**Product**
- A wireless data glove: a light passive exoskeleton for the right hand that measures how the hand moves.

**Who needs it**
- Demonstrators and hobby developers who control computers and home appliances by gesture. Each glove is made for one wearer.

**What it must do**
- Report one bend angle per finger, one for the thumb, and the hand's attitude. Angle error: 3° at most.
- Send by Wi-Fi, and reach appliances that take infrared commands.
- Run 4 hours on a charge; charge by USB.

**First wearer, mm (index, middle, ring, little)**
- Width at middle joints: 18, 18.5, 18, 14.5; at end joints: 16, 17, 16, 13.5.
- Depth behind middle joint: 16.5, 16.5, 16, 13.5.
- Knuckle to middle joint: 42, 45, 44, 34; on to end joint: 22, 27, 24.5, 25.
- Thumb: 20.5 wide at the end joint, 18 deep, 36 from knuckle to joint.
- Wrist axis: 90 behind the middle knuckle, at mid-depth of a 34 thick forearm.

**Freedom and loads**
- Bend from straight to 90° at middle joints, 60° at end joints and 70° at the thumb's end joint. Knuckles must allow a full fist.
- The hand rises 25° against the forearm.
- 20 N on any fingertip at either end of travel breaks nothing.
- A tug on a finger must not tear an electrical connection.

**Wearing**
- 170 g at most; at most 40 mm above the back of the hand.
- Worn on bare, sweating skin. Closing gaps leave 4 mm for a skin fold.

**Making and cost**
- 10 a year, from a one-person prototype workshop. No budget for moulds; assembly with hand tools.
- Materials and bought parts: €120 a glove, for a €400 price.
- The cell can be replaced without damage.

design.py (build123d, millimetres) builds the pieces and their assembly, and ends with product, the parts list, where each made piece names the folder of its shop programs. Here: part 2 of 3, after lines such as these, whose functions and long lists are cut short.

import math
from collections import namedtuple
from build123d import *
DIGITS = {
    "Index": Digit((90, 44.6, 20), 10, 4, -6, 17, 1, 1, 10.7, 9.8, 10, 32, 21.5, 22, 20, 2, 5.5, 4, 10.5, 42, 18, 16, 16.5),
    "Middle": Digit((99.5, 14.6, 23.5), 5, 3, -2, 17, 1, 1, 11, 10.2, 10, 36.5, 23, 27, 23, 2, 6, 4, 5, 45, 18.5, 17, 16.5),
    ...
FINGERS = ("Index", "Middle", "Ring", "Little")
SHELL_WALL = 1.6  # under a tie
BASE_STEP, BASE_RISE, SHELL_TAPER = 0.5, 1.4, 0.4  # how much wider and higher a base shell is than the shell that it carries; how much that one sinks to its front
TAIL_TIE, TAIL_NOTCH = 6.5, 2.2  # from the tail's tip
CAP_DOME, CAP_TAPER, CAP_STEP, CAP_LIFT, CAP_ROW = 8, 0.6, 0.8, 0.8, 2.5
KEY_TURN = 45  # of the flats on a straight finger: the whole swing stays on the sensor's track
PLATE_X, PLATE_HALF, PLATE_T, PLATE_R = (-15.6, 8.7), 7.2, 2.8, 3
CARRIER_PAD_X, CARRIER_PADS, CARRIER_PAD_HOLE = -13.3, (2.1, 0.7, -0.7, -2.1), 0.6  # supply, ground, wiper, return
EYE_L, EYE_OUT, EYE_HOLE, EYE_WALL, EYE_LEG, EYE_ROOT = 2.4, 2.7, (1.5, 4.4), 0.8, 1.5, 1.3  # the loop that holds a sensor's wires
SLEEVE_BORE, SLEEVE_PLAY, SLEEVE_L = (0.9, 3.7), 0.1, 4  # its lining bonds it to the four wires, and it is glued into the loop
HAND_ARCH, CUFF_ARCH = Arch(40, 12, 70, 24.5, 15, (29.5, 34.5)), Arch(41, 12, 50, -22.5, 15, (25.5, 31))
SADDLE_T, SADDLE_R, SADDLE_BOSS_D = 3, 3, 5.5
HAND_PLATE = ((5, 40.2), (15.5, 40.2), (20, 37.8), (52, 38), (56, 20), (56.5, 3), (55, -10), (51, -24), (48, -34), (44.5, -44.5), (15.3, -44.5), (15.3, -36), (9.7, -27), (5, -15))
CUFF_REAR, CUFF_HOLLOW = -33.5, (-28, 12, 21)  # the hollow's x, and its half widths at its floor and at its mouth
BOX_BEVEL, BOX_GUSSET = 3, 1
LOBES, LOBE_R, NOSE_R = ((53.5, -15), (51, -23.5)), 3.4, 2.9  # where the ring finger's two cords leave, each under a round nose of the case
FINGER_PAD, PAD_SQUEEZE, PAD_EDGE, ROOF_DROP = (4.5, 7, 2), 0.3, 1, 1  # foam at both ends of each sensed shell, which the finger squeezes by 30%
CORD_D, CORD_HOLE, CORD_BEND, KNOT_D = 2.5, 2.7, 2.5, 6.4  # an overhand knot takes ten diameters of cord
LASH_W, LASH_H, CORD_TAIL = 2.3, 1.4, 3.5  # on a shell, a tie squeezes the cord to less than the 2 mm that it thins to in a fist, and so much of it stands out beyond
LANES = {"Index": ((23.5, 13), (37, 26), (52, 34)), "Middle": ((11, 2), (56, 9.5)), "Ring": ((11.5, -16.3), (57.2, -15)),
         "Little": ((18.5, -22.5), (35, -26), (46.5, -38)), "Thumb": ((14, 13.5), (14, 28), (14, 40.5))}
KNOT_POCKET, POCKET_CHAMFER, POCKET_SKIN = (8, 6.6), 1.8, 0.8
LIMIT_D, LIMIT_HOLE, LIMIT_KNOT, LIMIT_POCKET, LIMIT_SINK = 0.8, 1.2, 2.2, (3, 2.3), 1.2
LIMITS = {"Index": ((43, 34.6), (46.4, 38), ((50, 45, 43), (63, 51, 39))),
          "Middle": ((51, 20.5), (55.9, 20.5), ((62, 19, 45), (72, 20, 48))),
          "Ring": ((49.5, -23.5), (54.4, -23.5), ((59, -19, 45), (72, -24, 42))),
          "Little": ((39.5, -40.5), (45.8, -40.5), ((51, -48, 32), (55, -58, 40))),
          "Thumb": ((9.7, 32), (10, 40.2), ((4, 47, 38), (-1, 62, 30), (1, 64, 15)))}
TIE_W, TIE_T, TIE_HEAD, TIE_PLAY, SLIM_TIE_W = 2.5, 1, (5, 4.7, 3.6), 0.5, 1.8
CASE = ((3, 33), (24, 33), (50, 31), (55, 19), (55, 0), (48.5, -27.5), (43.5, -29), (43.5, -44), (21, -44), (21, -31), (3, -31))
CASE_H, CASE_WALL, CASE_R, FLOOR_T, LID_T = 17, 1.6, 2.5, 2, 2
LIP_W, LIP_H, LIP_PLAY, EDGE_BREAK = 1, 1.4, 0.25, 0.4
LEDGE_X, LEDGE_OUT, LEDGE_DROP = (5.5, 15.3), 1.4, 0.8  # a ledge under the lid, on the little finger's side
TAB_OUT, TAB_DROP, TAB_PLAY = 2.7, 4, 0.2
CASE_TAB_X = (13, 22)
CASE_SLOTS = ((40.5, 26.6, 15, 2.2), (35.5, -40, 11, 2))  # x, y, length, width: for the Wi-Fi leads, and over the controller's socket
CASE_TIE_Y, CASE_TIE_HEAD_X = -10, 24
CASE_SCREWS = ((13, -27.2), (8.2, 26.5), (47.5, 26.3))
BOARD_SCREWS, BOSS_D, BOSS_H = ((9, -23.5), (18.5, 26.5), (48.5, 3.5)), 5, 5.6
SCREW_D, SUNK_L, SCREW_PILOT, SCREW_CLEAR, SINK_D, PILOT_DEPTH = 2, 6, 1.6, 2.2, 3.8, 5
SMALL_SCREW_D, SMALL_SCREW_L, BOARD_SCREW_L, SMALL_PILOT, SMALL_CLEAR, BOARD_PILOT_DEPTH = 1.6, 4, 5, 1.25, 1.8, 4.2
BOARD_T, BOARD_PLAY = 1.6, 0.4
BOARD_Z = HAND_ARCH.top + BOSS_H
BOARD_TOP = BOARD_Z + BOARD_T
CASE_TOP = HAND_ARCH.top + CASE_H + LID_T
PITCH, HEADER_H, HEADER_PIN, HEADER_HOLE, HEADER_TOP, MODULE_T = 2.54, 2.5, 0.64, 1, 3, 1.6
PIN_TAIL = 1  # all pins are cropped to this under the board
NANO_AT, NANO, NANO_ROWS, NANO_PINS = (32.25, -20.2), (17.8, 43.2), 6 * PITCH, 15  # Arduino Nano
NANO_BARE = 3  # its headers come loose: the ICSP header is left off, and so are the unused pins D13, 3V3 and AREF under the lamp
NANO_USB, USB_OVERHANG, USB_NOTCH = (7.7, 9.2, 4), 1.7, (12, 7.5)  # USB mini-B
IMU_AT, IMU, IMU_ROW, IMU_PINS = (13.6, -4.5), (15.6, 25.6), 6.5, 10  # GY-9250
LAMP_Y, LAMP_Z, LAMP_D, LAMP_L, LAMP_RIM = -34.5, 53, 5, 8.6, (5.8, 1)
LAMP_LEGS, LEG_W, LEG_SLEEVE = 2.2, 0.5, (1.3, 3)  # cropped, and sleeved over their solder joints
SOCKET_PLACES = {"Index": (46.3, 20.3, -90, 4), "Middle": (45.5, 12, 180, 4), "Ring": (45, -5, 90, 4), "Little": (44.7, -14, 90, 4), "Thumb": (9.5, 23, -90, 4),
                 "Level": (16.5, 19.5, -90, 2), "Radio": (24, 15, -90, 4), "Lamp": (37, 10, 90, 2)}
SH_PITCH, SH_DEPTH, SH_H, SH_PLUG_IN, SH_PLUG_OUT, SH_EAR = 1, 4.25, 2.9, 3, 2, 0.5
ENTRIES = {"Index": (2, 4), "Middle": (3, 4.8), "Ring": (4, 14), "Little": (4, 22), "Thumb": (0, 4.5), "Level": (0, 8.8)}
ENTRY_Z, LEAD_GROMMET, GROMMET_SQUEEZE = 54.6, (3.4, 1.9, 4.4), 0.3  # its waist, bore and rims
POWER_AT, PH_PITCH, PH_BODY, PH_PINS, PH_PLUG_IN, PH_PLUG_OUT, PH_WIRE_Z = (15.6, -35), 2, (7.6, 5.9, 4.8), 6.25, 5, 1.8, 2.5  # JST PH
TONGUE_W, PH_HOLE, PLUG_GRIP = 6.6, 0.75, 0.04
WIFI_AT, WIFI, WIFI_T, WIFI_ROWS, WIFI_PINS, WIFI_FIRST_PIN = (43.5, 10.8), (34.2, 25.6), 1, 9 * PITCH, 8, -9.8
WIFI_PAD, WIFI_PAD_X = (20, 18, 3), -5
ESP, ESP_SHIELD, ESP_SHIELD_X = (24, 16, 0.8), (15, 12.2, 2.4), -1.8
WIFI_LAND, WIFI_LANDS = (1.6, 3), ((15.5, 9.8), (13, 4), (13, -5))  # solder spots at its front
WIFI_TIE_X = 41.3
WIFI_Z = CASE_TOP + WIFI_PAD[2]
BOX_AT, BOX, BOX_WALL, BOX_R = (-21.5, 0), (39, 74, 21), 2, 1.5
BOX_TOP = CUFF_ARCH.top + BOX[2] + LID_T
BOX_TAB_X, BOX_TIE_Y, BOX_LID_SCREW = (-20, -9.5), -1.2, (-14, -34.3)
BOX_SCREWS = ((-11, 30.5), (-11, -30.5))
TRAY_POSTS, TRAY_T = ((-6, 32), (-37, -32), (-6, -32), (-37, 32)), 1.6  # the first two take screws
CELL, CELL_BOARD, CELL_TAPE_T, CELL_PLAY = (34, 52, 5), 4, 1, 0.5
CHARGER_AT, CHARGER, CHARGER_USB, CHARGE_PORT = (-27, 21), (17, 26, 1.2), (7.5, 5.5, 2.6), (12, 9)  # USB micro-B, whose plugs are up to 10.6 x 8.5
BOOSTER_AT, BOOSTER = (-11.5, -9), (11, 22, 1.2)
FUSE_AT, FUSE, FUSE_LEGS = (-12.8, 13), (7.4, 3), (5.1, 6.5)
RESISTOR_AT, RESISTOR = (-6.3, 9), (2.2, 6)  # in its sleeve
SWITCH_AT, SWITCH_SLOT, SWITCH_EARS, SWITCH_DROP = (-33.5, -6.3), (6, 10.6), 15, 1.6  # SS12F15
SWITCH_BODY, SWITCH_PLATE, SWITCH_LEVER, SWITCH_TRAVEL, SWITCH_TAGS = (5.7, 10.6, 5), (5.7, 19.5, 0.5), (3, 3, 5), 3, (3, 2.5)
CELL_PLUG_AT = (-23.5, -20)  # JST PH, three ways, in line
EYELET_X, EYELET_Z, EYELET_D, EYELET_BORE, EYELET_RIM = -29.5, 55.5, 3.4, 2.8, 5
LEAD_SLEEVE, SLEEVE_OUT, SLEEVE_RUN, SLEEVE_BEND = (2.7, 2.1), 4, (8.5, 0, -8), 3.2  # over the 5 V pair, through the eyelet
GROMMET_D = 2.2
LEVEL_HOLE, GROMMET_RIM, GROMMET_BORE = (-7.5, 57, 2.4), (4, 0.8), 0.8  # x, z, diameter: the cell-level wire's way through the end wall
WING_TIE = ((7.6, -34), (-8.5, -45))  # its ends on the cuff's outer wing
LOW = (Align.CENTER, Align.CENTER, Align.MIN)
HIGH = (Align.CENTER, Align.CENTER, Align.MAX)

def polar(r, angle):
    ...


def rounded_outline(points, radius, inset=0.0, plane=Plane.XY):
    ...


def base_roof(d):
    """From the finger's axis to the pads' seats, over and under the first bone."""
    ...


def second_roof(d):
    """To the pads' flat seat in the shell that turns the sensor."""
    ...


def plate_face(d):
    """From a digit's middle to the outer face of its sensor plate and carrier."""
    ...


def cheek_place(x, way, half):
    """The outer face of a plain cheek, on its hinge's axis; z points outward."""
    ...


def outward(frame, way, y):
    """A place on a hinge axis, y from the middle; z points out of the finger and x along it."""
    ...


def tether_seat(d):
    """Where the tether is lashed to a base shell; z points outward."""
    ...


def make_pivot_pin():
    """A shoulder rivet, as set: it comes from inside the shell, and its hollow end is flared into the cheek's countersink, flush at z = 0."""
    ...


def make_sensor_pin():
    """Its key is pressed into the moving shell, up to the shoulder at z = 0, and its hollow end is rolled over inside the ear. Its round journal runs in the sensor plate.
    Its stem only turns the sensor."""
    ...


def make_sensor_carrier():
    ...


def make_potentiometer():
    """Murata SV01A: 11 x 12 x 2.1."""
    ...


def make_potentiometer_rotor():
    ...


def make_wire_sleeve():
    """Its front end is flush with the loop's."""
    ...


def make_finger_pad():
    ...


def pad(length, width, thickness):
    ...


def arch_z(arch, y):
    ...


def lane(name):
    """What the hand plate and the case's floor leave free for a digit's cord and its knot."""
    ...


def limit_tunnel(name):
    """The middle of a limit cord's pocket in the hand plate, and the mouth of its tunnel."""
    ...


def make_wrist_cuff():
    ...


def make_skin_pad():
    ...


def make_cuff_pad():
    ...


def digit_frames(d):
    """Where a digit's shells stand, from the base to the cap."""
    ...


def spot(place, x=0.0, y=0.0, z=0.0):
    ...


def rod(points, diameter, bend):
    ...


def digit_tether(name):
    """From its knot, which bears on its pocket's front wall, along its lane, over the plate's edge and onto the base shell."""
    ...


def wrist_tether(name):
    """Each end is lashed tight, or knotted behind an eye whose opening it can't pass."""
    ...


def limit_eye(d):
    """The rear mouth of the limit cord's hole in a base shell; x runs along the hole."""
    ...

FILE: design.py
def limit_cord(name):
    """Knotted in its pocket in the hand plate and in front of the base shell's eye; a knot is drawn as a ball."""
    d, (pocket, mouth) = DIGITS[name], limit_tunnel(name)
    eye, ahead = digit_frames(d)[0] * limit_eye(d), (mouth - pocket).normalized()
    knots = [pocket + ahead * (LIMIT_POCKET[0] - LIMIT_KNOT) / 2, spot(eye, EYE_L + math.sqrt(LIMIT_KNOT**2 - LIMIT_HOLE**2) / 2)]
    with BuildPart() as line:
        add(rod([knots[0], mouth + ahead * CORD_BEND, *map(Vector, LIMITS[name][2]), spot(eye, -CORD_BEND), knots[1]], LIMIT_D, CORD_BEND))
        with Locations(*knots):
            Sphere(LIMIT_KNOT / 2)
    return line.part


def make_index_tether():
    return digit_tether("Index")


def make_middle_tether():
    return digit_tether("Middle")


def make_ring_tether():
    return digit_tether("Ring")


def make_little_tether():
    return digit_tether("Little")


def make_thumb_tether():
    return digit_tether("Thumb")


def make_outer_wrist_tether():
    return wrist_tether("Outer")


def make_inner_wrist_tether():
    return wrist_tether("Inner")


def make_index_limit_cord():
    return limit_cord("Index")


def make_middle_limit_cord():
    return limit_cord("Middle")


def make_ring_limit_cord():
    return limit_cord("Ring")


def make_little_limit_cord():
    return limit_cord("Little")


def make_thumb_limit_cord():
    return limit_cord("Thumb")


def tie_head(width=TIE_HEAD[1]):
    """A cable tie's ratchet head with its tail cut flush; it stands on z = 0."""
    with BuildPart() as head:
        Box(TIE_HEAD[0], width, TIE_HEAD[2], align=LOW)
        fillet(head.edges().filter_by(Axis.Z), 1)
        fillet(head.faces().sort_by(Axis.Z)[-1].edges(), 0.3)
        with Locations((0, 0, TIE_HEAD[2])):
            Box(2 * TIE_T, width - 1.6, 1, align=HIGH, mode=Mode.SUBTRACT)
            Box(TIE_T, width - 2.2, 1, align=HIGH)
    return head.part


def tie(plane, inside, width, heads):
    """A cable tie drawn round the outline inside; heads: place and heading of each head in the same plane."""
    with BuildPart() as loop:
        with BuildSketch(plane):
            Polygon(*inside, align=None)
            offset(amount=TIE_T)
            Polygon(*inside, align=None, mode=Mode.SUBTRACT)
        extrude(amount=width / 2, both=True)
        for u, v, heading in heads:
            with Locations(plane.location * Pos(u, v, 0) * Rot(0, 0, heading - 90) * Rot(-90, 0, 0)):
                add(tie_head(width + TIE_HEAD[1] - TIE_W))
    return loop.part


def lashing(wall, width, high):
    """A tie through two slots in a wall, with an opening of width by high for a tether; the wall's face is z = 0."""
    inside = [(-width / 2, -wall), (width / 2, -wall), (width / 2, high), (-width / 2, high)]
    return tie(Plane.YZ, inside, TIE_W, [(0, high + TIE_T, 90)])


def make_shell_tie():
    return lashing(SHELL_WALL, LASH_W, LASH_H)


def make_cuff_tie():
    return lashing(SADDLE_T + 0.05, LASH_W, LASH_H)


def make_plate_tie():
    """Left loose, as an eye."""
    return lashing(SADDLE_T + 0.05, CORD_HOLE, CORD_HOLE)


def make_box_tie():
    back, front, under = BOX_AT[0] - BOX[0] / 2, BOX_AT[0] + BOX[0] / 2, CUFF_ARCH.top - SADDLE_T + TIE_T
    inside = [(CUFF_HOLLOW[0], under), (front, under), (front, BOX_TOP), (back, BOX_TOP), (back, CUFF_ARCH.top + BOX_BEVEL), (back + BOX_BEVEL, CUFF_ARCH.top)]
    return tie(Plane.XZ, inside, TIE_W, [(back - 0.2, BOX_TOP - 2, 180), (front - 1.5, BOX_TOP + 0.2, 90)])


def edge_x(p, q, y):
    """x of the line through p and q at y."""
    return p[0] + (q[0] - p[0]) * (y - p[1]) / (q[1] - p[1])


def make_case_tie():
    y, under = CASE_TIE_Y + SLIM_TIE_W / 2, HAND_ARCH.top - SADDLE_T + TIE_T
    back, front, plate = CASE[0][0], edge_x(*CASE[4:6], y), edge_x(*HAND_PLATE[5:7], y)
    inside = [(HAND_PLATE[-1][0], under), (plate, under), (plate, HAND_ARCH.top), (front, CASE_TOP), (back, CASE_TOP), (back, HAND_ARCH.top)]
    return tie(Plane.XZ, inside, SLIM_TIE_W, [(CASE_TIE_HEAD_X, CASE_TOP + 0.2, 90)])


WIFI_TIE_Y = (WIFI_AT[1] - WIFI[1] / 2 - 0.5, CASE_SLOTS[0][1] - CASE_SLOTS[0][3] / 2)


def make_wifi_tie():
    near, far = WIFI_TIE_Y
    deck, top, y = WIFI_Z + WIFI_T, WIFI_Z + WIFI_T + ESP[2] + ESP_SHIELD[2], WIFI_AT[1]
    inside = [(near, CASE_TOP - LID_T), (far, CASE_TOP - LID_T), (far, deck), (y + ESP_SHIELD[1] / 2, top), (y - ESP_SHIELD[1] / 2, top), (near, deck)]
    return tie(Plane.YZ, inside, TIE_W, [(near - 0.2, deck - 1, 180), (far + 0.2, deck - 1, 0)])


def make_wing_tie():
    """Goes slantwise round the cuff's outer wing and holds the power lead."""
    a, b = (Vector(*end) for end in WING_TIE)
    way, length = (b - a).normalized(), (b - a).length
    top = [(t * length, arch_z(CUFF_ARCH, (a + way * (t * length)).Y) + 0.8) for t in (0, 0.25, 0.5, 0.75, 1)]
    inside = [(-1, top[0][1] - 4.7), (length + 2.5, top[-1][1] - 6), (length + 2.5, top[-1][1] - 1.2), *top[::-1], (-1, top[0][1] - 0.1)]
    return tie(Plane(a, way, way.cross(Vector(0, 0, 1))), inside, SLIM_TIE_W, [(length + 0.5, top[-1][1], 65)])


# ================================================================ hand case
def on_wall(wall, run):
    """A lead's place on the outside of a wall of the case; x points out through the wall."""
    p, q = Vector(*CASE[wall]), Vector(*CASE[(wall + 1) % len(CASE)])
    way = (q - p).normalized()
    at = p + way * run
    return Pos(at.X, at.Y, ENTRY_Z) * Rot(0, 0, math.degrees(math.atan2(way.Y, way.X)) + 90)


# each entry: place, width of its notch
NOTCHES = {name: (on_wall(*at), (LEAD_GROMMET[0] if name in DIGITS else GROMMET_D) - GROMMET_SQUEEZE) for name, at in ENTRIES.items()}
SOCKETS = {name: (Pos(x, y, BOARD_TOP + SH_DEPTH) * Rot(0, 0, heading) * Rot(0, -90, 0) * Pos(0, 0, -SH_H / 2), ways) for name, (x, y, heading, ways) in SOCKET_PLACES.items()}
POWER_SOCKET = Pos(*POWER_AT, BOARD_TOP) * Rot(0, 0, 180)
LAMP_AT = Pos(CASE[6][0] - LAMP_RIM[1], LAMP_Y, LAMP_Z) * Rot(0, 90, 0)
NANO_HOLES = [(NANO_AT[0] + way * NANO_ROWS / 2, NANO_AT[1] + (k - (NANO_PINS - 1) / 2) * PITCH) for way in (1, -1) for k in range(NANO_PINS)]
IMU_HOLES = [(IMU_AT[0] + IMU_ROW, IMU_AT[1] + (k - (IMU_PINS - 1) / 2) * PITCH) for k in range(IMU_PINS)]
POWER_HOLES = [(POWER_AT[0] + PH_PINS, POWER_AT[1] + way * PH_PITCH / 2) for way in (1, -1)]


def make_hand_case():
    floor = HAND_ARCH.top
    with BuildPart() as case:
        extrude(rounded_outline(CASE, CASE_R, plane=Plane.XY.offset(floor)), CASE_H)
        chamfer(case.faces().sort_by(Axis.Z)[-1].edges(), EDGE_BREAK)  # the lid's seam
        with BuildSketch(Plane.YZ.offset(LEDGE_X[0])):
            y, z = CASE[-1][1], floor + CASE_H - LEDGE_DROP
            Polygon((y, z), (y - LEDGE_OUT, z), (y - LEDGE_OUT, z - LEDGE_DROP), (y, z - LEDGE_DROP - 2 * LEDGE_OUT), align=None)
        extrude(amount=LEDGE_X[1] - LEDGE_X[0])
        with Locations(*[(*at, floor) for at in LOBES]):
            Sphere(NOSE_R, arc_size1=0, align=LOW)
        extrude(rounded_outline(CASE, CASE_R, CASE_WALL, Plane.XY.offset(floor + FLOOR_T)), CASE_H, mode=Mode.SUBTRACT)
        with Locations(*[(*at, BOARD_Z) for at in BOARD_SCREWS]):
            Cylinder(BOSS_D / 2, BOSS_H, align=HIGH)
            Hole(SMALL_PILOT / 2, BOARD_PILOT_DEPTH)
        with Locations(*[(*LANES[name][0], floor) for name in LANES]):  # domes over the knots
            Cylinder(KNOT_POCKET[0] / 2 + POCKET_SKIN, KNOT_POCKET[1] + 2 * POCKET_SKIN - SADDLE_T, align=LOW)
        with Locations(*[(*at, floor + FLOOR_T) for at in CASE_SCREWS]):
            CounterSinkHole(SCREW_CLEAR / 2, SINK_D / 2, FLOOR_T, 90)
        for name in LANES:
            add(lane(name), mode=Mode.SUBTRACT)
        for place, width in NOTCHES.values():
            with BuildSketch(Plane(place * Plane.YZ.location)):
                Circle(width / 2)
                Rectangle(width, CASE_H, align=(Align.CENTER, Align.MIN))
            extrude(amount=CASE_WALL + 0.2, both=True, mode=Mode.SUBTRACT)
        with Locations((NANO_AT[0], CASE[7][1], floor + CASE_H)):  # for the USB plug
            Box(USB_NOTCH[0], 3 * CASE_WALL, USB_NOTCH[1], align=HIGH, mode=Mode.SUBTRACT)
        with Locations((CASE[8][0], POWER_AT[1], BOARD_Z - PIN_TAIL - BOARD_PLAY)):  # for the board's tongue
            Box(4 * CASE_WALL, 2 * (CASE[9][1] - POWER_AT[1]), CASE_H, align=LOW, mode=Mode.SUBTRACT)
        with Locations(LAMP_AT):
            Cylinder(LAMP_RIM[0] / 2 + 0.05, 2 * LAMP_RIM[1], align=LOW, mode=Mode.SUBTRACT)
            Cylinder(LAMP_D / 2 - 0.2, 2 * CASE_WALL, mode=Mode.SUBTRACT)
    return case.part


def tab(span, y, way, top):
    """A lid's ear, with a lug that lies against the outside of the wall at y."""
    with BuildPart() as ear:
        with BuildSketch(Plane.YZ.offset(span[0])):
            Polygon(*[(y + way * u, top - v) for u, v in ((-1, 0), (TAB_OUT, 0), (TAB_OUT, LID_T + TAB_DROP), (TAB_PLAY + 0.6, LID_T + TAB_DROP),
                                                          (TAB_PLAY, LID_T + TAB_DROP - 1), (TAB_PLAY, LID_T), (-1, LID_T))], align=None)
        extrude(amount=span[1] - span[0], dir=(1, 0, 0))
    return ear.part


def make_hand_lid():
    under = Plane.XY.offset(CASE_TOP - LID_T)
    with BuildPart() as lid:
        extrude(rounded_outline(CASE, CASE_R, plane=under), LID_T)
        chamfer(lid.faces().sort_by(Axis.Z)[-1].edges(), EDGE_BREAK)
        extrude(rounded_outline(CASE, CASE_R, CASE_WALL + LIP_PLAY, under), -LIP_H)
        extrude(rounded_outline(CASE, CASE_R, CASE_WALL + LIP_PLAY + LIP_W, under), -LIP_H, mode=Mode.SUBTRACT)
        for place, width in NOTCHES.values():  # a gap in the lip, and a tongue that presses the grommet into its notch
            rim = CASE_TOP - LID_T - ENTRY_Z
            with Locations(place * Pos(0, 0, rim)):
                Box(2 * (CASE_WALL + LIP_W + 1), LEAD_GROMMET[2] + 1, LIP_H, align=HIGH, mode=Mode.SUBTRACT)
            with Locations(place * Pos(-CASE_WALL / 2, 0, rim)):
                Box(CASE_WALL - TAB_PLAY, width - 2 * TAB_PLAY, rim - width / 2, align=HIGH)
        add(tab(CASE_TAB_X, CASE[0][1], 1, CASE_TOP))
        with BuildSketch(under):
            for x, y, length, width in CASE_SLOTS:
                with Locations((x, y)):
                    RectangleRounded(length, width, 0.4)
            with Locations((WIFI_TIE_X, WIFI_TIE_Y[0])):
                Rectangle(TIE_W + TIE_PLAY, TIE_T + TIE_PLAY, align=(Align.CENTER, Align.MAX))
        extrude(amount=LID_T, mode=Mode.SUBTRACT)
    return lid.part


def make_lead_grommet():
    """Lies along -x from the wall's outer face; squeezed in its notch, it grips a sensor's four wires."""
    waist, bore, rim = LEAD_GROMMET
    with BuildPart() as grommet:
        with BuildSketch(Plane.YZ.offset(GROMMET_RIM[1])):
            Circle(rim / 2)
            Circle(bore / 2, mode=Mode.SUBTRACT)
        extrude(amount=-CASE_WALL - 2 * GROMMET_RIM[1])
        fillet(grommet.edges().filter_by(GeomType.CIRCLE).group_by(SortBy.RADIUS)[-1], 0.4)
        with BuildSketch(Plane.YZ):
            Circle(rim)
            Circle(waist / 2, mode=Mode.SUBTRACT)
        extrude(amount=-CASE_WALL, mode=Mode.SUBTRACT)
    return grommet.part


def main_board_outline():
    with BuildSketch() as outline:
        add(rounded_outline(CASE, CASE_R, CASE_WALL + BOARD_PLAY))
        with Locations((POWER_AT[0] + 0.5, POWER_AT[1])):
            RectangleRounded(2 * PH_BODY[0], TONGUE_W, 0.8, align=(Align.MIN, Align.CENTER))
        root = POWER_AT[0] + PH_BODY[0]
        fillet([outline.vertices().sort_by_distance((root, POWER_AT[1] + way * TONGUE_W / 2, 0))[0] for way in (1, -1)], 0.6)
    return outline.sketch


def make_main_board():
    with BuildPart() as board:
        extrude(main_board_outline(), BOARD_T)
        with Locations(*BOARD_SCREWS):
            Hole(SMALL_CLEAR / 2)
        with Locations(*NANO_HOLES, *IMU_HOLES):
            Hole(HEADER_HOLE / 2)
        with Locations(*POWER_HOLES):
            Hole(PH_HOLE / 2)
    return board.part


def pin_strip(count):
    """A row of header pins along y; its spacer stands on z = 0."""
    with BuildPart() as strip:
        Box(PITCH - 0.1, count * PITCH, HEADER_H, align=LOW)
        with Locations((0, 0, -BOARD_T - PIN_TAIL)):
            with GridLocations(0, PITCH, 1, count):
                Box(HEADER_PIN, HEADER_PIN, PIN_TAIL + BOARD_T + HEADER_H + HEADER_TOP, align=LOW)
    return strip.part


def make_controller():
    with BuildPart() as nano:
        with Locations((0, 0, HEADER_H)):
            Box(*NANO, MODULE_T, align=LOW)
        with Locations((-NANO_ROWS / 2, 0)):
            add(pin_strip(NANO_PINS))
        with Locations((NANO_ROWS / 2, NANO_BARE * PITCH / 2)):
            add(pin_strip(NANO_PINS - NANO_BARE))
        with Locations((0, -3, HEADER_H + MODULE_T)):
            Box(7, 7, 1, rotation=(0, 0, 45), align=LOW)  # ATmega328P
        with Locations((0, 7, HEADER_H + MODULE_T)):
            Box(6, 3.5, 1.8, align=LOW)  # reset button
    return nano.part


def usb_shell(size):
    """A USB socket that opens toward -y; its mouth is at the origin."""
    with BuildPart() as shell:
        Box(*size, align=(Align.CENTER, Align.MIN, Align.MIN))
        chamfer(shell.edges().filter_by(Axis.Y).group_by(Axis.Z)[0], 0.25 * size[2])
        with Locations((0, 0, 0.55 * size[2])):
            Box(size[0] - 1.2, 0.7 * size[1], 0.6 * size[2], align=(Align.CENTER, Align.MIN, Align.CENTER), mode=Mode.SUBTRACT)
            Box(size[0] - 2.8, 0.7 * size[1], 0.2 * size[2], align=(Align.CENTER, Align.MIN, Align.CENTER))
    return shell.part


def make_controller_socket():
    return usb_shell(NANO_USB)


def make_inertial_module():
    with BuildPart() as imu:
        with Locations((0, 0, HEADER_H)):
            Box(*IMU, MODULE_T, align=LOW)
        with Locations((-IMU[0] / 2 + 2.6, 0)):
            with GridLocations(0, IMU[1] - 5.2, 1, 2):
                Hole(1.5)
        with Locations((IMU_ROW, 0)):
            add(pin_strip(IMU_PINS))
        with Locations((0, 0, HEADER_H + MODULE_T)):
            Box(3, 3, 1, align=LOW)  # MPU-9250
    return imu.part


def socket(depth, width, high, plug_in):
    """A socket with a key slot; its mouth is at the origin and looks along +x."""
    with BuildPart() as body:
        Box(depth, width, high, align=(Align.MAX, Align.CENTER, Align.MIN))
        with Locations((0, 0, high / 2)):
            Box(plug_in, width - 1, high - 0.8, align=(Align.MAX, Align.CENTER, Align.CENTER), mode=Mode.SUBTRACT)
        with Locations((0, 0, high)):
            Box(plug_in, 1, 0.5, align=(Align.MAX, Align.CENTER, Align.MAX), mode=Mode.SUBTRACT)
    return body.part


def plug(width, high, plug_in, plug_out, ears=0.0):
    """The crimp housing for such a socket, in the socket's frame; ears: what stands out at each side for the fingernails."""
    with BuildPart() as body:
        with Locations((0, 0, high / 2)):
            Box(plug_in, width - 1 + PLUG_GRIP, high - 0.85, align=(Align.MAX, Align.CENTER, Align.CENTER))
            Box(plug_out, width - 0.6, high - 0.3, align=(Align.MIN, Align.CENTER, Align.CENTER))
        if ears:
            with Locations((plug_out, 0, high / 2)):
                Box(plug_out / 2, width + 2 * ears, high - 0.3, align=(Align.MAX, Align.CENTER, Align.CENTER))
        with Locations((0, 0, high - 0.15)):
            Box(plug_in, 0.9, 0.5, align=(Align.MAX, Align.CENTER, Align.MAX))  # key
    return body.part


def make_four_way_socket():
    return socket(SH_DEPTH, 6 * SH_PITCH, SH_H, SH_PLUG_IN)


def make_two_way_socket():
    return socket(SH_DEPTH, 4 * SH_PITCH, SH_H, SH_PLUG_IN)


def make_four_way_plug():
    return plug(6 * SH_PITCH, SH_H, SH_PLUG_IN, SH_PLUG_OUT, SH_EAR)


def make_two_way_plug():
    return plug(4 * SH_PITCH, SH_H, SH_PLUG_IN, SH_PLUG_OUT, SH_EAR)


def make_power_socket():
    with BuildPart() as body:
        add(socket(*PH_BODY, PH_PLUG_IN))
        with Locations((-PH_PINS, 0)):
            with GridLocations(0, PH_PITCH, 1, 2):
                Box(0.5, 0.5, BOARD_T + PIN_TAIL, align=HIGH)
    return body.part


def make_power_plug():
    return plug(*PH_BODY[1:], PH_PLUG_IN, PH_PLUG_OUT)


def make_lamp():
    with BuildPart() as led:
        Cylinder(LAMP_D / 2, LAMP_L, align=LOW)
        fillet(led.faces().sort_by(Axis.Z)[-1].edges(), LAMP_D / 2 - 0.1)
        Cylinder(LAMP_RIM[0] / 2, LAMP_RIM[1], align=LOW)
        with GridLocations(0, PITCH, 1, 2):
            Box(LEG_W, LEG_W, LAMP_LEGS, align=HIGH)
    return led.part


def make_leg_sleeve():
    """Shrunk over a leg of the lamp and the end of its wire; it starts at the lamp's base, z = 0."""
    with BuildPart() as sleeve:
        Cylinder(LEG_SLEEVE[0] / 2, LEG_SLEEVE[1], align=HIGH)
        Box(LEG_W, LEG_W, LAMP_LEGS, align=HIGH, mode=Mode.SUBTRACT)
        with Locations((0, 0, -LAMP_LEGS)):
            Cylinder(WIRE_D / 2, LEG_SLEEVE[1], align=HIGH, mode=Mode.SUBTRACT)
    return sleeve.part


WIFI_HOLES = [(WIFI_FIRST_PIN + k * PITCH, way * WIFI_ROWS / 2) for way in (1, -1) for k in range(WIFI_PINS)]
ESP_X = (ESP[0] - WIFI[0]) / 2


def make_wifi_board():
    with BuildPart() as board:
        Box(*WIFI, WIFI_T, align=LOW)
        fillet(board.edges().filter_by(Axis.Z).group_by(Axis.X)[0], 3.5)
        with Locations((WIFI[0] / 2, -WIFI[1] / 2)):  # notch at the reset button
            Box(13, 4.6, 3 * WIFI_T, mode=Mode.SUBTRACT)
        with Locations(*WIFI_HOLES):
            Hole(HEADER_HOLE / 2)
        with Locations((WIFI[0] / 2, 0)):  # USB socket underneath
            Box(CHARGER_USB[1], CHARGER_USB[0], CHARGER_USB[2], align=(Align.MAX, Align.CENTER, Align.MAX))
    return board.part


def make_wifi_module():
    with BuildPart() as module:
        Box(*ESP, align=LOW)
    return module.part


def make_wifi_shield():
    """The radio's can, in the board's frame."""
    with BuildPart() as can:
        with Locations((ESP_SHIELD_X, 0, WIFI_T + ESP[2])):
            Box(*ESP_SHIELD, align=LOW)
            fillet(can.faces().sort_by(Axis.Z)[-1].edges(), 0.3)
            with GridLocations(2, 0, 8, 1):  # the module's solder lands
                Box(0.9, ESP[1], 0.1, align=LOW)
            with GridLocations(0, 2, 1, 6):  # and those at its end
                Box(ESP_X + ESP[0] / 2 - ESP_SHIELD_X, 0.9, 0.1, align=(Align.MIN, Align.CENTER, Align.MIN))
    return can.part


def make_wifi_ring():
    """A tinned pad round a pin hole."""
    with BuildPart() as ring:
        Cylinder(0.95, 0.1, align=LOW)
        Hole(HEADER_HOLE / 2)
    return ring.part


def make_wifi_land():
    with BuildPart() as land:
        with BuildSketch():
            SlotOverall(*WIFI_LAND[::-1], rotation=90)
        extrude(amount=0.3)
    return land.part


def make_wifi_antenna():
    """The meander, in the module's frame."""
    x0, x1, x2 = -ESP[0] / 2 + 0.8, -ESP[0] / 2 + 4, -ESP[0] / 2 + 5.8
    with BuildPart() as track:
        with BuildSketch(Plane.XY.offset(ESP[2])):
            for y, end in ((7, x2), (4.4, x1), (2.2, x1), (0, x1), (-2.2, x1), (-4.6, x2), (-7, x2)):
                with Locations(((x0 + end) / 2, y)):
                    Rectangle(end - x0 + 0.6, 0.6)
            for x, y0, y1 in ((x0, 7, 4.4), (x1, 4.4, 2.2), (x0, 2.2, 0), (x1, 0, -2.2), (x0, -2.2, -7)):
                with Locations((x, (y0 + y1) / 2)):
                    Rectangle(0.6, y0 - y1)
        extrude(amount=0.1)
    return track.part


def make_wifi_pad():
    return pad(*WIFI_PAD)


# ================================================================ wrist box
def box_outline(inset=0.0, z=0.0):
    with BuildSketch(Plane.XY.offset(z)) as outline:
        with Locations(BOX_AT):
            RectangleRounded(BOX[0] - 2 * inset, BOX[1] - 2 * inset, max(BOX_R - inset, 0.5))
    return outline.sketch


CELL_SEAT = CELL_TAPE_T * (1 - PAD_SQUEEZE)  # what is left of the foam over and under the cell
CELL_Z = CUFF_ARCH.top + FLOOR_T + CELL_SEAT
TRAY_Z = CELL_Z + CELL[2] + CELL_SEAT
TRAY_TOP = TRAY_Z + TRAY_T
SWITCH_Z = BOX_TOP - LID_T - SWITCH_DROP
SWITCH_SCREWS = [(SWITCH_AT[0], SWITCH_AT[1] + way * SWITCH_EARS / 2) for way in (1, -1)]


def make_wrist_box():
    floor = CUFF_ARCH.top
    with BuildPart() as box:
        extrude(box_outline(z=floor), BOX[2])
        chamfer(box.faces().sort_by(Axis.Z)[-1].edges(), EDGE_BREAK)  # the lid's seam
        extrude(box_outline(BOX_WALL, floor + FLOOR_T), BOX[2], mode=Mode.SUBTRACT)
        for x, z, size, mode in ((BOX_WALL, FLOOR_T, BOX_GUSSET, Mode.ADD), (0, 0, BOX_BEVEL, Mode.SUBTRACT)):  # the bevel over the arm, backed inside
            with BuildSketch(Plane.XZ):
                with Locations((BOX_AT[0] - BOX[0] / 2 + x, floor + z)):
                    Polygon((0, 0), (size, 0), (0, size), align=None)
            extrude(amount=CUFF_HOLLOW[2], both=True, mode=mode)
        near, far = CELL[1] / 2 + CELL_PLAY, (BOX[1] - BOX_WALL) / 2  # the posts also stop the cell's corners
        with Locations(*[(x, math.copysign(near + far, y) / 2, TRAY_Z) for x, y in TRAY_POSTS]):
            Box(BOSS_D, far - near, TRAY_Z - floor, align=HIGH)
        with Locations(*[(*at, TRAY_Z) for at in TRAY_POSTS[:2]]):
            Hole(SMALL_PILOT / 2, PILOT_DEPTH)
        with Locations((*BOX_LID_SCREW, floor + BOX[2])):
            Cylinder(BOSS_D / 2, BOX[2], align=HIGH)
            Hole(SCREW_PILOT / 2, PILOT_DEPTH)
        with Locations(*[(*at, floor + FLOOR_T) for at in BOX_SCREWS]):
            CounterSinkHole(SCREW_CLEAR / 2, SINK_D / 2, FLOOR_T, 90)
        with Locations((CHARGER_AT[0], BOX[1] / 2, TRAY_TOP + CHARGER[2] + CHARGER_USB[2] / 2)):
            Box(CHARGE_PORT[0], 3 * BOX_WALL, CHARGE_PORT[1], mode=Mode.SUBTRACT)
        with Locations((EYELET_X, -BOX[1] / 2, EYELET_Z)):
            Cylinder(EYELET_D / 2 + TAB_PLAY / 2, 3 * BOX_WALL, rotation=(90, 0, 0), mode=Mode.SUBTRACT)
        with Locations((LEVEL_HOLE[0], BOX[1] / 2, LEVEL_HOLE[1])):
            Cylinder(LEVEL_HOLE[2] / 2, 3 * BOX_WALL, rotation=(90, 0, 0), mode=Mode.SUBTRACT)
    return box.part

def make_wrist_lid():
    under = BOX_TOP - LID_T
    with BuildPart() as lid:
        extrude(box_outline(z=under), LID_T)
        chamfer(lid.faces().sort_by(Axis.Z)[-1].edges(), EDGE_BREAK)
        extrude(box_outline(BOX_WALL + LIP_PLAY, under), -LIP_H)
        extrude(box_outline(BOX_WALL + LIP_PLAY + LIP_W, under), -LIP_H, mode=Mode.SUBTRACT)
        with Locations((*BOX_LID_SCREW, under)):
            Cylinder(BOSS_D / 2 + 0.5, LIP_H, align=HIGH, mode=Mode.SUBTRACT)
        for way in (1, -1):
            add(tab(BOX_TAB_X, way * BOX[1] / 2, way, BOX_TOP))
        with Locations((*BOX_LID_SCREW, BOX_TOP)):
            CounterSinkHole(SCREW_CLEAR / 2, SINK_D / 2, LID_T, 90)
        with Locations(*[(*at, under) for at in SWITCH_SCREWS]):
            Cylinder(2, SWITCH_DROP, align=HIGH)
            Hole(SMALL_PILOT / 2)
        with Locations((*SWITCH_AT, under)):
            Box(*SWITCH_SLOT, LID_T, align=LOW, mode=Mode.SUBTRACT)
    return lid.part


def make_module_tray():
    """Covers the cell and carries the charger and the converter.."""
    with BuildPart() as tray:
        extrude(box_outline(BOX_WALL + LIP_PLAY, TRAY_Z), TRAY_T)
        with BuildSketch(Plane.XY.offset(TRAY_TOP)):  # rims that locate the modules
            for at, size in ((CHARGER_AT, CHARGER), (BOOSTER_AT, BOOSTER)):
                with Locations(at):
                    Rectangle(size[0] + 2 * (LIP_W + TAB_PLAY), size[1] - 4)
                    Rectangle(size[0] + 2 * TAB_PLAY, size[1], mode=Mode.SUBTRACT)
        extrude(amount=CHARGER[2])
        with Locations(*[(*at, TRAY_TOP) for at in TRAY_POSTS[:2]]):
            Hole(SMALL_CLEAR / 2)
        with Locations((BOX_AT[0], -BOX[1] / 2, TRAY_Z)):  # way up for the cell's leads, and room for the lid's boss
            Box(BOX[0] - 16, 2 * (BOX[1] - CELL[1]) / 2 + 2, 4 * TRAY_T, mode=Mode.SUBTRACT)
    return tray.part


def make_cell():
    with BuildPart() as cell:
        with Locations((0, CELL_BOARD / 2)):
            Box(CELL[0], CELL[1] - CELL_BOARD, CELL[2], align=LOW)
        fillet(cell.edges().filter_by(Axis.Y), 0.3 * CELL[2])
    return cell.part


def make_cell_protection():
    with BuildPart() as board:
        with Locations((0, (CELL_BOARD - CELL[1]) / 2, CELL[2] / 2)):
            Box(CELL[0] - 1.5, CELL_BOARD, 0.8 * CELL[2])
        fillet(board.edges().filter_by(Axis.X).group_by(Axis.Y)[0], 0.6)
    return board.part


def make_cell_socket():
    return socket(PH_BODY[0], PH_BODY[1] + PH_PITCH, PH_BODY[2], PH_PLUG_IN)


def make_cell_plug():
    return plug(PH_BODY[1] + PH_PITCH, PH_BODY[2], PH_PLUG_IN, PH_PLUG_OUT)


def make_grommet():
    """Grips the cell-level wire; its rim lies inside the wall."""
    with BuildPart() as grommet:
        Cylinder(GROMMET_RIM[0] / 2, GROMMET_RIM[1], align=LOW)
        Cylinder(GROMMET_D / 2, BOX_WALL, align=HIGH)
        Hole(GROMMET_BORE / 2)
    return grommet.part


def make_cell_tape():
    """Sticky on one side only: one is stuck to the floor and one under the tray. They pinch the cell, which tips out once the tray is off."""
    return pad(CELL[0] - 6, CELL[1] - 16, CELL_TAPE_T)


def make_fuse():
    """A disc that lies flat, with its legs along y."""
    with BuildPart() as fuse:
        Cylinder(FUSE[0] / 2, FUSE[1], align=LOW)
        fillet(fuse.edges().filter_by(GeomType.CIRCLE), 0.6)
        with Locations((0, 0, FUSE[1] / 2)):
            with GridLocations(FUSE_LEGS[0], 0, 2, 1):
                Box(LEG_W, FUSE_LEGS[1], LEG_W, align=(Align.CENTER, Align.MIN, Align.CENTER))
    return fuse.part


def make_level_resistor():
    with BuildPart() as resistor:
        with BuildSketch(Plane.XZ):
            RectangleRounded(RESISTOR[0], RESISTOR[0], 0.7, align=(Align.CENTER, Align.MIN))
        extrude(amount=RESISTOR[1] / 2, both=True)
    return resistor.part


def sleeve_line():
    """Through the eyelet, then forward and down along the box."""
    corner = Vector(EYELET_X, -BOX[1] / 2 - SLEEVE_OUT, EYELET_Z)
    return [Vector(EYELET_X, BOX_WALL - BOX[1] / 2 + 1, EYELET_Z), corner, corner + Vector(SLEEVE_RUN)]


def make_lead_sleeve():
    with BuildPart() as sleeve:
        add(rod(sleeve_line(), LEAD_SLEEVE[0], SLEEVE_BEND))
        add(rod(sleeve_line(), LEAD_SLEEVE[1], SLEEVE_BEND), mode=Mode.SUBTRACT)
    return sleeve.part


def make_charger():
    with BuildPart() as board:
        Box(*CHARGER, align=LOW)
        with Locations((0, 1, CHARGER[2])):
            Box(4, 5, 1.5, align=LOW)  # TP4056
        with Locations((-3, -6, CHARGER[2]), (3, -6, CHARGER[2])):
            Box(3, 3, 1.1, align=LOW)  # protection
    return board.part


def make_charger_socket():
    return usb_shell(CHARGER_USB)


def make_converter():
    with BuildPart() as board:
        Box(*BOOSTER, align=LOW)
        with Locations((0, 3, BOOSTER[2])):
            Box(5.5, 5.5, 2.4, align=LOW)  # coil
        with Locations((0, -3.5, BOOSTER[2])):
            Box(3, 1.6, 1.1, align=LOW)
    return board.part


def make_switch_body():
    """Its plate bears at z = 0."""
    with BuildPart() as body:
        Box(*SWITCH_PLATE, align=HIGH)
        Box(*SWITCH_BODY, align=HIGH)
        with GridLocations(0, SWITCH_EARS, 1, 2):
            Hole(SCREW_CLEAR / 2)
        Box(SWITCH_LEVER[0] + 0.1, SWITCH_LEVER[1] + SWITCH_TRAVEL, 2, align=HIGH, mode=Mode.SUBTRACT)
        with Locations((0, 0, -SWITCH_BODY[2])):
            with GridLocations(0, SWITCH_TAGS[0], 1, 3):
                Box(1.5, 0.4, SWITCH_TAGS[1], align=HIGH)
    return body.part


def make_switch_lever():
    with BuildPart() as lever:
        with Locations((0, 0, -1.95)):
            Box(*SWITCH_LEVER[:2], SWITCH_LEVER[2] + 1.95, align=LOW)
        with Locations((0, 0, SWITCH_LEVER[2])):
            with GridLocations(0, 1, 1, 2):
                Box(SWITCH_LEVER[0], 0.4, 0.3, align=HIGH, mode=Mode.SUBTRACT)
    return lever.part


def make_eyelet():
    with BuildPart() as eyelet:
        Cylinder(EYELET_RIM / 2, 0.6, align=LOW)
        fillet(eyelet.faces().sort_by(Axis.Z)[-1].edges(), 0.4)
        Cylinder(EYELET_D / 2, BOX_WALL, align=HIGH)
        Hole(EYELET_BORE / 2)
    return eyelet.part


# ================================================================ screws
def pan_screw(d, length):
    with BuildPart() as screw:
        Cylinder(0.95 * d, 0.8 * d, align=LOW)
        fillet(screw.faces().sort_by(Axis.Z)[-1].edges(), 0.3 * d)
        Cylinder(d / 2, length, align=HIGH)
        chamfer(screw.faces().sort_by(Axis.Z)[0].edges(), 0.3 * d)
        with Locations((0, 0, 0.8 * d)):
            with PolarLocations(0, 2, angular_range=180):
                Box(d, 0.22 * d, 0.45 * d, align=HIGH, mode=Mode.SUBTRACT)
    return screw.part


def make_board_screw():
    return pan_screw(SMALL_SCREW_D, BOARD_SCREW_L)


def make_small_screw():
    return pan_screw(SMALL_SCREW_D, SMALL_SCREW_L)


def make_sunk_screw():
    with BuildPart() as screw:
        Cone(SCREW_D / 2, SINK_D / 2, (SINK_D - SCREW_D) / 2, align=HIGH)
        Cylinder(SCREW_D / 2, SUNK_L, align=HIGH)
        chamfer(screw.faces().sort_by(Axis.Z)[0].edges(), 0.3 * SCREW_D)
        with PolarLocations(0, 2, angular_range=180):
            Box(SCREW_D, 0.22 * SCREW_D, 0.35 * SCREW_D, align=HIGH, mode=Mode.SUBTRACT)
    return screw.part


# ================================================================ places
FRAMES = {name: digit_frames(d) for name, d in DIGITS.items()}


def sensor_place(name, shell=0, rise=0.0):
    """The face of a digit's sensor carrier, turned with its base shell or with the key in the next one."""
    d = DIGITS[name]
    return outward(FRAMES[name][shell] * Rot(0, shell * KEY_TURN, 0), d.side, plate_face(d) + rise)


def pad_places(d):
    """Each foam pad of a digit: its shell, and its place there, with z toward the finger."""
    half, top = FINGER_PAD[0] / 2 + PAD_EDGE, Rot(180, 0, 0)
    rear, front = TAIL_TIE + TIE_W / 2 - d.base, d.middle or d.cap - CAP_DOME
    return [*((0, Pos(x, 0, base_roof(d)) * top) for x in (rear + half, -half - PAD_EDGE)), (0, Pos(FINGER_PAD[0] / 2 - d.skirt, 0, -base_roof(d))),
            *((1, Pos(x, 0, second_roof(d)) * top) for x in (d.window + half, front - half))]


# each plain pivot and each foam pad: digit, the shell that carries it, place
PIVOTS = [(name, 0, FRAMES[name][0] * cheek_place(0, -d.side, d.half)) for name, d in DIGITS.items()]
PIVOTS += [(name, 1, FRAMES[name][1] * cheek_place(DIGITS[name].middle, way, DIGITS[name].tip_half)) for name in FINGERS for way in (1, -1)]
PADS = [(name, shell, FRAMES[name][shell] * place) for name, d in DIGITS.items() for shell, place in pad_places(d)]
SEATS = {name: FRAMES[name][0] * tether_seat(d) for name, d in DIGITS.items()}
BLACK_TIES = [name for name in DIGITS if name != "Ring"]
WIFI_PLACE = Pos(*WIFI_AT, WIFI_Z)
SWITCH_PLACE = Pos(*SWITCH_AT, SWITCH_Z)
CELL_SOCKET = Pos(*CELL_PLUG_AT, TRAY_TOP) * Rot(0, 0, -90)

# ================================================================ wiring
WIRE_D, POWER_WIRE_D, RADIO_WIRE_D, TWIST, WIRE_STEP = 0.8, 1, 0.6, 13, 2.5
PLUG_RISE, PLUG_RUN = 2.6, 2.8  # the bend in which a wire leaves its plug, under the lid
RADIO_TURN, RADIO_CROSSING = (28, 2, 4), 0.7  # x, y, radius; how far its leads rise and sink to cross
RED, BLACK, YELLOW, GREEN, WHITE = (f"{colour} plastic" for colour in ("#b3261e", "black", "#e3e36a", "#1f6b3a", "white"))
# the loops over the knuckles, from a base shell's eye to its grommet: the supply pair, then the signal pair; they are still slack when the limit cord is taut
LOOPS = {
    "Index": (((60.5, 53, 21), (57.5, 51, 28), (56.5, 45, 41), (54, 39, 55), (53.5, 33.5, 63.5), (57.5, 29.5, 62), (57.5, 29, 56.5)),
              ((61, 54.5, 22), (57, 55, 29), (53.5, 50, 40), (50, 43, 51), (50.5, 38.5, 59), (56, 36, 60), (60, 33, 56.5), (57, 29, 54))),
    "Middle": (((69.5, 27, 25), (67.5, 27, 34), (67.5, 25, 46), (66, 24, 58), (64.5, 21, 65), (63.5, 16.5, 63.5), (62, 15, 57.5)),
               ((70, 25.5, 27), (68, 24.5, 35), (67, 22, 46), (67, 20, 58), (66.5, 16.5, 65), (65.5, 12, 63), (62.5, 12.5, 56))),
    "Ring": (((64.5, -26.5, 23), (59.5, -26.5, 31), (58, -26.5, 43), (58.5, -26.5, 55), (59.5, -22.5, 62), (59, -16.5, 61), (57, -14.3, 56)),
             ((67, -25, 22), (63.5, -24, 30), (62.5, -24, 43), (62.5, -24.5, 55), (62.5, -21.5, 61.5), (62, -16.5, 60), (59, -15.5, 55))),
    "Little": (((51, -51.5, 21), (48, -47.5, 27), (49.5, -41, 39), (52, -34, 46), (53.5, -31, 54), (54, -28.5, 61), (56, -23.5, 61), (55.5, -22, 56.3)),
               ((47.5, -53, 19), (42, -52, 26), (45.5, -46.5, 37), (49, -38.5, 44), (53, -31, 46), (57, -26.5, 48.5), (57, -23.5, 53))),
    # the thumb's lead comes in at the side of the case, where the wrist box can't pinch it
    "Thumb": (((0.5, 56, 6), (-5.5, 58, 16), (-1.5, 64, 31), (9, 58, 42), (11, 47, 51), (7.5, 39, 55)),
              ((-1, 58, 7), (-8, 61.5, 17), (-7, 64.5, 31), (-3.5, 55.5, 43), (3.5, 45, 50), (8, 38.5, 53.3))),
}


def way_of(place, x=0.0, y=0.0, z=0.0):
    return spot(place, x, y, z) - place.position


def course(points, first, last):
    """Places and directions at even steps along a smooth line through the points."""
    line = Edge.make_spline([Vector(p) for p in points], [Vector(first).normalized(), Vector(last).normalized()], scale=False)
    count = math.ceil(line.length / WIRE_STEP)
    return [(line.position_at(k / count), line.tangent_at(k / count)) for k in range(count + 1)]


def cable(finish, d, steps, body_at):
    return {"d": d, "finish": finish, "through": [[body_at(k, at), list(at), list(way)] for k, (at, way) in enumerate(steps)]}


def twisted(steps, first, last, hand):
    """One wire of a pair that winds round the steps; first and last point from the pair's middle to the wire whose hand is 1."""
    across, frames = first.normalized(), []
    for at, way in steps:
        across = (across - way * across.dot(way)).normalized()
        frames.append((at, way, across, way.cross(across)))
    count = len(steps) - 1
    total = math.atan2(last.dot(frames[-1][3]), last.dot(frames[-1][2])) + 2 * math.pi * round(count * WIRE_STEP / TWIST * 0.7)
    wound = []
    for k, (at, way, u, v) in enumerate(frames):
        t = k / count
        angle, rate = total * t * t * (3 - 2 * t), total * 6 * t * (1 - t) / (count * WIRE_STEP)
        r = hand * (first.length + (last.length - first.length) * t)
        wound.append((at + (u * math.cos(angle) + v * math.sin(angle)) * r, (way + (v * math.cos(angle) - u * math.sin(angle)) * r * rate).normalized()))
    return wound


def contact(name, pin):
    """Where a wire leaves a plug; pin counts from 1."""
    place, ways = SOCKETS[name]
    return spot(place, SH_PLUG_OUT, (pin - (ways + 1) / 2) * SH_PITCH, SH_H / 2)


def into_plug(name, pin, way):
    """The last two points of a wire that comes along way, which is 1 or -1 times the socket's heading."""
    return [contact(name, pin) + way_of(SOCKETS[name][0], PLUG_RISE, 0, way * PLUG_RUN), contact(name, pin)]


def sensor_wires(name):
    """Two twisted pairs, from the carrier through the sleeve, over the knuckle and through the grommet to the plug."""
    d, base, entry = DIGITS[name], FRAMES[name][0], NOTCHES[name][0]
    inward, packed = way_of(entry, x=-1), WIRE_D / 2
    face, eye, back = d.side * (plate_face(d) + WIRE_D / 2), d.side * (d.half + BASE_STEP + EYE_OUT), way_of(base, x=-1)
    pitch, wires = WIRE_D + 0.1, []
    for pair, colours in enumerate(((RED, BLACK), (YELLOW, GREEN))):
        pads = [-d.side * y for y in CARRIER_PADS[2 * pair:2 * pair + 2]]
        up, lane_y = math.copysign(pitch, pads[0]), (1 - 2 * pair) * packed
        steps = course([spot(base, EYE_L - SLEEVE_L - d.skirt, eye, up), *LOOPS[name][pair], spot(entry, GROMMET_RIM[1], lane_y)], back, inward)
        first = math.copysign(pitch / 2, pads[0] - pads[1])
        for pin, (z, hand, colour) in enumerate(zip(pads, (1, -1), colours), 2 * pair + 1):
            slant = way_of(base, -1, 0, 0.15 * (up + hand * first - z)).normalized()
            start = [(spot(base, CARRIER_PAD_X, face + 0.3 * d.side, z), slant), (spot(base, PLATE_X[0], face, 0.6 * z + 0.4 * (up + hand * first)), slant),
                     (spot(base, EYE_L - d.skirt, eye, up + hand * first), back)]
            inside = course([spot(entry, -CASE_WALL - GROMMET_RIM[1], lane_y, hand * packed), *into_plug(name, pin, 1)], inward, (0, 0, -1))
            path = start + twisted(steps, way_of(base, z=first), Vector(0, 0, packed), hand) + inside
            wires.append(cable(colour, WIRE_D, path, lambda k, at: f"{name.lower()} base" if k < len(steps) / 3 else "hand"))
    return wires


def wiring():
    on_hand, on_wrist = (lambda k, at: "hand"), (lambda k, at: "wrist")
    cables = [wire for name in DIGITS for wire in sensor_wires(name)]
    # main board to the Wi-Fi board: 5 V by the long loop, ground, serial line from TX, serial line to D1; the turn under the lid lets it lift to reach the plug
    # its supply lies on the same two pins as a sensor's, so that a swapped plug does no harm
    pin = lambda k: spot(WIFI_PLACE, *WIFI_HOLES[k], WIFI_T + 0.1)
    slot = CASE_SLOTS[0][1]
    for number, x, over, k in ((1, 36.2, ((36, 22.5, 67.5), (33, 14, 67), (32.5, 3, 65.5), (41, -8, 64), (50, -3, 64.5), (53.5, 10, 64.8), (53, 18.5, 65.8)), 7),
                               (2, 46, ((47.5, 24.3, 66),), 6), (3, 34.2, ((34, 24.3, 65.9),), 0), (4, 38.2, ((38.5, 24.3, 65.9),), 2)):
        r, (top, end) = RADIO_TURN[2] - (number - 2.5) * SH_PITCH, into_plug("Radio", number, -1)
        turn = [(RADIO_TURN[0] + u, RADIO_TURN[1] + v, top.Z - 0.5) for u, v in (polar(r, angle) for angle in (180, 225, 270, 315, 360))]
        rise = RADIO_CROSSING if number % 2 else -RADIO_CROSSING
        points = [end, top, *turn, (RADIO_TURN[0] + r, 12, 54.5 + rise), (x - 2, slot - 2.5, 53.8 + rise), (x, slot, CASE_TOP - LID_T), (x, slot, CASE_TOP + 2), (x, slot, CASE_TOP + 4.3), *over, pin(k)]
        cables.append(cable(GREEN, RADIO_WIRE_D, course(points, (0, 0, 1), (0, 0 if k < 7 else 1, -1)), on_hand))
    # lamp
    for number, way, x, colour in ((1, 1, 37.8, RED), (2, -1, 36.8, BLACK)):
        leg, mouth = (spot(LAMP_AT, 0, way * PITCH / 2, -depth) for depth in (LAMP_LEGS, LEG_SLEEVE[1]))
        points = [mouth, (x, mouth.Y + 3, 53.5), (x, -22, 54.5), (x, 0, 55.3), *into_plug("Lamp", number, 1)]
        cables.append(cable(colour, WIRE_D, [(leg, (-1, 0, 0)), *course(points, (-1, 0, 0), (0, 0, -1))], on_hand))
    # inside the wrist box
    charger = lambda x: (CHARGER_AT[0] + x, CHARGER_AT[1] - CHARGER[1] / 2 + 1.5, TRAY_TOP + CHARGER[2] + POWER_WIRE_D / 2)
    booster = lambda x, end: (BOOSTER_AT[0] + x, BOOSTER_AT[1] + end * (BOOSTER[1] / 2 - 1.5), TRAY_TOP + BOOSTER[2] + POWER_WIRE_D / 2)
    tag = lambda k: (SWITCH_AT[0] + 0.75, SWITCH_AT[1] + k * SWITCH_TAGS[0], SWITCH_Z - SWITCH_BODY[2] - SWITCH_TAGS[1] + 1)
    for way, colour in ((-1, RED), (0, WHITE), (1, BLACK)):  # cell and its thermistor to the plug, socket to the charger
        mouth, back = (spot(CELL_SOCKET, depth, way * PH_PITCH, PH_WIRE_Z) for depth in (PH_PLUG_OUT, -PH_BODY[0]))
        x, end, z = mouth.X, -CELL[1] / 2, CELL_Z + CELL[2] / 2
        r = (mouth.Z - z) / 2
        points = [(x, end, z), *((x, end - 1 - u, z + r + v) for u, v in (polar(r, angle) for angle in (-60, -20, 20, 60, 90))), mouth]
        cables.append(cable(colour, POWER_WIRE_D, course(points, (0, -1, 0), (0, 1, 0)), on_wrist))
        cables.append(cable(colour, POWER_WIRE_D, course([back, (x - 0.5, -2, 52.6), charger(3 * way)], (0, 1, 0), (0, 1, 0)), on_wrist))
    # the switch closes when its lever is slid toward the little finger; its leads are long enough to lay the lid aside
    fuse = lambda way: (FUSE_AT[0] + way * FUSE_LEGS[0] / 2, FUSE_AT[1] + FUSE_LEGS[1], TRAY_TOP + FUSE[1] / 2)
    resistor = lambda end: (RESISTOR_AT[0], RESISTOR_AT[1] + end * RESISTOR[1] / 2, TRAY_TOP + RESISTOR[0] / 2)
    cables += [
        cable(RED, POWER_WIRE_D, course([charger(-7), (-33.5, 5.5, 55), (-30.5, 5.5, 58.5), (-25, 17, 57.5), (-20, 25.5, 56), (-16, 24.5, 53.8), fuse(-1)], (0, -1, 0.2), (0, -1, 0)), on_wrist),
        cable(RED, POWER_WIRE_D, course([fuse(1), (-10.5, 25, 54.3), (-13, 25.5, 58.5), (-16, 19.5, 59.8), (-18.5, 11, 59.5), (-19.5, 1, 58), (-25, -5.5, 56), tag(0)], (0, 1, 0), (-1, 0, 0)), on_wrist),
        cable(RED, POWER_WIRE_D, course([tag(-1), (-26, -9.3, 55.5), (-19, -10, 58), (-16, -3, 59.5), (-16, 8, 59.8), (-13, 13.5, 59), (-8.8, 11, 56.8), booster(2.5, 1)],
                                        (1, 0, 0), (0, -1, -0.1)), on_wrist),
        cable(BLACK, POWER_WIRE_D, course([charger(7), (-17, 5, 53.4), booster(-2.5, 1)], (0.3, -1, 0.1), (0.3, -1, -0.1)), on_wrist),
    ]
    # 5 V from the converter, through the sleeve in the eyelet and round the cuff's wing to the power plug; the loop in front of the wing pays out as the link bends
    sleeve, across = FilletPolyline(*sleeve_line(), radius=SLEEVE_BEND).wire(), Vector(SLEEVE_RUN).cross(Vector(0, 1, 0)).normalized()
    for way, colour in ((1, RED), (-1, BLACK)):
        gap = way * POWER_WIRE_D / 2
        sleeved = [(sleeve @ (k / 8) + across * gap, sleeve % (k / 8)) for k in range(9)]
        before = course([booster(2.5 * way, -1), (-17 + gap, -25.5 - gap, 56), (-25 + gap, -28 - gap, 56.3), sleeved[0][0]], (0, -1, 0.2), sleeved[0][1])
        after = course([sleeved[-1][0], (-17.5 + gap, -42.8, 41 + gap), (-14.8 + gap, -44.3, 30.5 + gap), (-9.3, -45.8, 25.8 + gap), (-4.5, -48.8, 24.5 + gap), (1.5, -49.5, 23 + gap),
                        (8, -48.5, 23.5 + gap), (12.5 - gap, -46.5, 30), (12.5 - gap, -45, 38), (10 - gap, -44 - gap, 46), (6 - gap, -40.5 - gap, 50), (7.5 - gap, -36 + gap, 50),
                        spot(POWER_SOCKET, PH_PLUG_OUT, way * PH_PITCH / 2, PH_WIRE_Z)], sleeved[-1][1], (1, 0, 0))
        cables.append(cable(colour, POWER_WIRE_D, before + sleeved[1:-1] + after, lambda k, at: "hand" if at.X > 5 and at.Z > 42 else "wrist"))
    # the switched cell's level, for the controller, behind its resistor; the loop beside the case pays out as the link bends
    (x, z), entry = LEVEL_HOLE[:2], NOTCHES["Level"][0]
    points = [resistor(1), (x + 0.5, 20, 54.5), (x, 29, z), (x, BOX[1] / 2 - BOX_WALL, z), (x, BOX[1] / 2, z), (-3.5, 41, 57), (3, 40, 56.5), (10, 39.5, 52), (15, 36.5, 47),
              (22, 35, 44.5), (29, 34.5, 44), (32.5, 34.5, 47.5), (28.5, 35, 51), (20, 37.5, 52), (13.8, 37.3, 54.3), *(spot(entry, -k * CASE_WALL) for k in range(3)), *into_plug("Level", 1, 1)]
    cables += [cable(YELLOW, WIRE_D, course([booster(3.6, 1), resistor(-1)], (0.3, 1, 0), (0, 1, 0)), on_wrist),
               cable(YELLOW, WIRE_D, course(points, (0, 1, 0), (0, 0, -1)), lambda k, at: "hand" if at.X > 3 else "wrist")]
    return cables


if __name__ == "__main__":
    pivot_pin, sensor_pin, carrier = make_pivot_pin(), make_sensor_pin(), make_sensor_carrier()
    pot, rotor, finger_pad = make_potentiometer(), make_potentiometer_rotor(), make_finger_pad()
    shell_tie, plate_tie = make_shell_tie(), make_plate_tie()
    board_screw, small_screw, sunk_screw = make_board_screw(), make_small_screw(), make_sunk_screw()
    socket4, socket2, plug4, plug2 = make_four_way_socket(), make_two_way_socket(), make_four_way_plug(), make_two_way_plug()
    skin_pad, cuff_pad, wifi_ring, sleeve = make_skin_pad(), make_cuff_pad(), make_wifi_ring(), make_wire_sleeve()
    cell_tape, grommet, lead_grommet = make_cell_tape(), make_grommet(), make_lead_grommet()
    leg_sleeve, wifi_land = make_leg_sleeve(), make_wifi_land()
    here = Location()
    assembly = Compound(children=[
        here * make_wrist_cuff(),  # Wrist cuff-1
        here * make_wrist_box(),  # Wrist box-1
        here * make_wrist_lid(),  # Wrist lid-1
        here * make_module_tray(),  # Module tray-1
        Pos(*BOX_AT, CELL_Z - CELL_SEAT) * cell_tape,  # Cell tape-1
        Pos(*BOX_AT, TRAY_Z - CELL_TAPE_T) * cell_tape,  # Cell tape-2
        Pos(*BOX_AT, CELL_Z) * make_cell(),  # Cell-1
        Pos(*BOX_AT, CELL_Z) * make_cell_protection(),  # Cell protection-1
        Pos(*CHARGER_AT, TRAY_TOP) * make_charger(),  # Charger-1
        Pos(CHARGER_AT[0], CHARGER_AT[1] + CHARGER[1] / 2 + 0.7, TRAY_TOP + CHARGER[2]) * Rot(0, 0, 180) * make_charger_socket(),  # Charger socket-1
        Pos(*BOOSTER_AT, TRAY_TOP) * make_converter(),  # Converter-1
        Pos(*FUSE_AT, TRAY_TOP) * make_fuse(),  # Fuse-1
        Pos(*RESISTOR_AT, TRAY_TOP) * make_level_resistor(),  # Level resistor-1
        CELL_SOCKET * make_cell_socket(),  # Cell socket-1
        CELL_SOCKET * make_cell_plug(),  # Cell plug-1
        Pos(LEVEL_HOLE[0], BOX[1] / 2 - BOX_WALL, LEVEL_HOLE[1]) * Rot(90, 0, 0) * grommet,  # Grommet-1
        NOTCHES["Level"][0] * Pos(-CASE_WALL, 0, 0) * Rot(0, -90, 0) * grommet,  # Grommet-2
        *[NOTCHES[name][0] * lead_grommet for name in DIGITS],  # Lead grommet
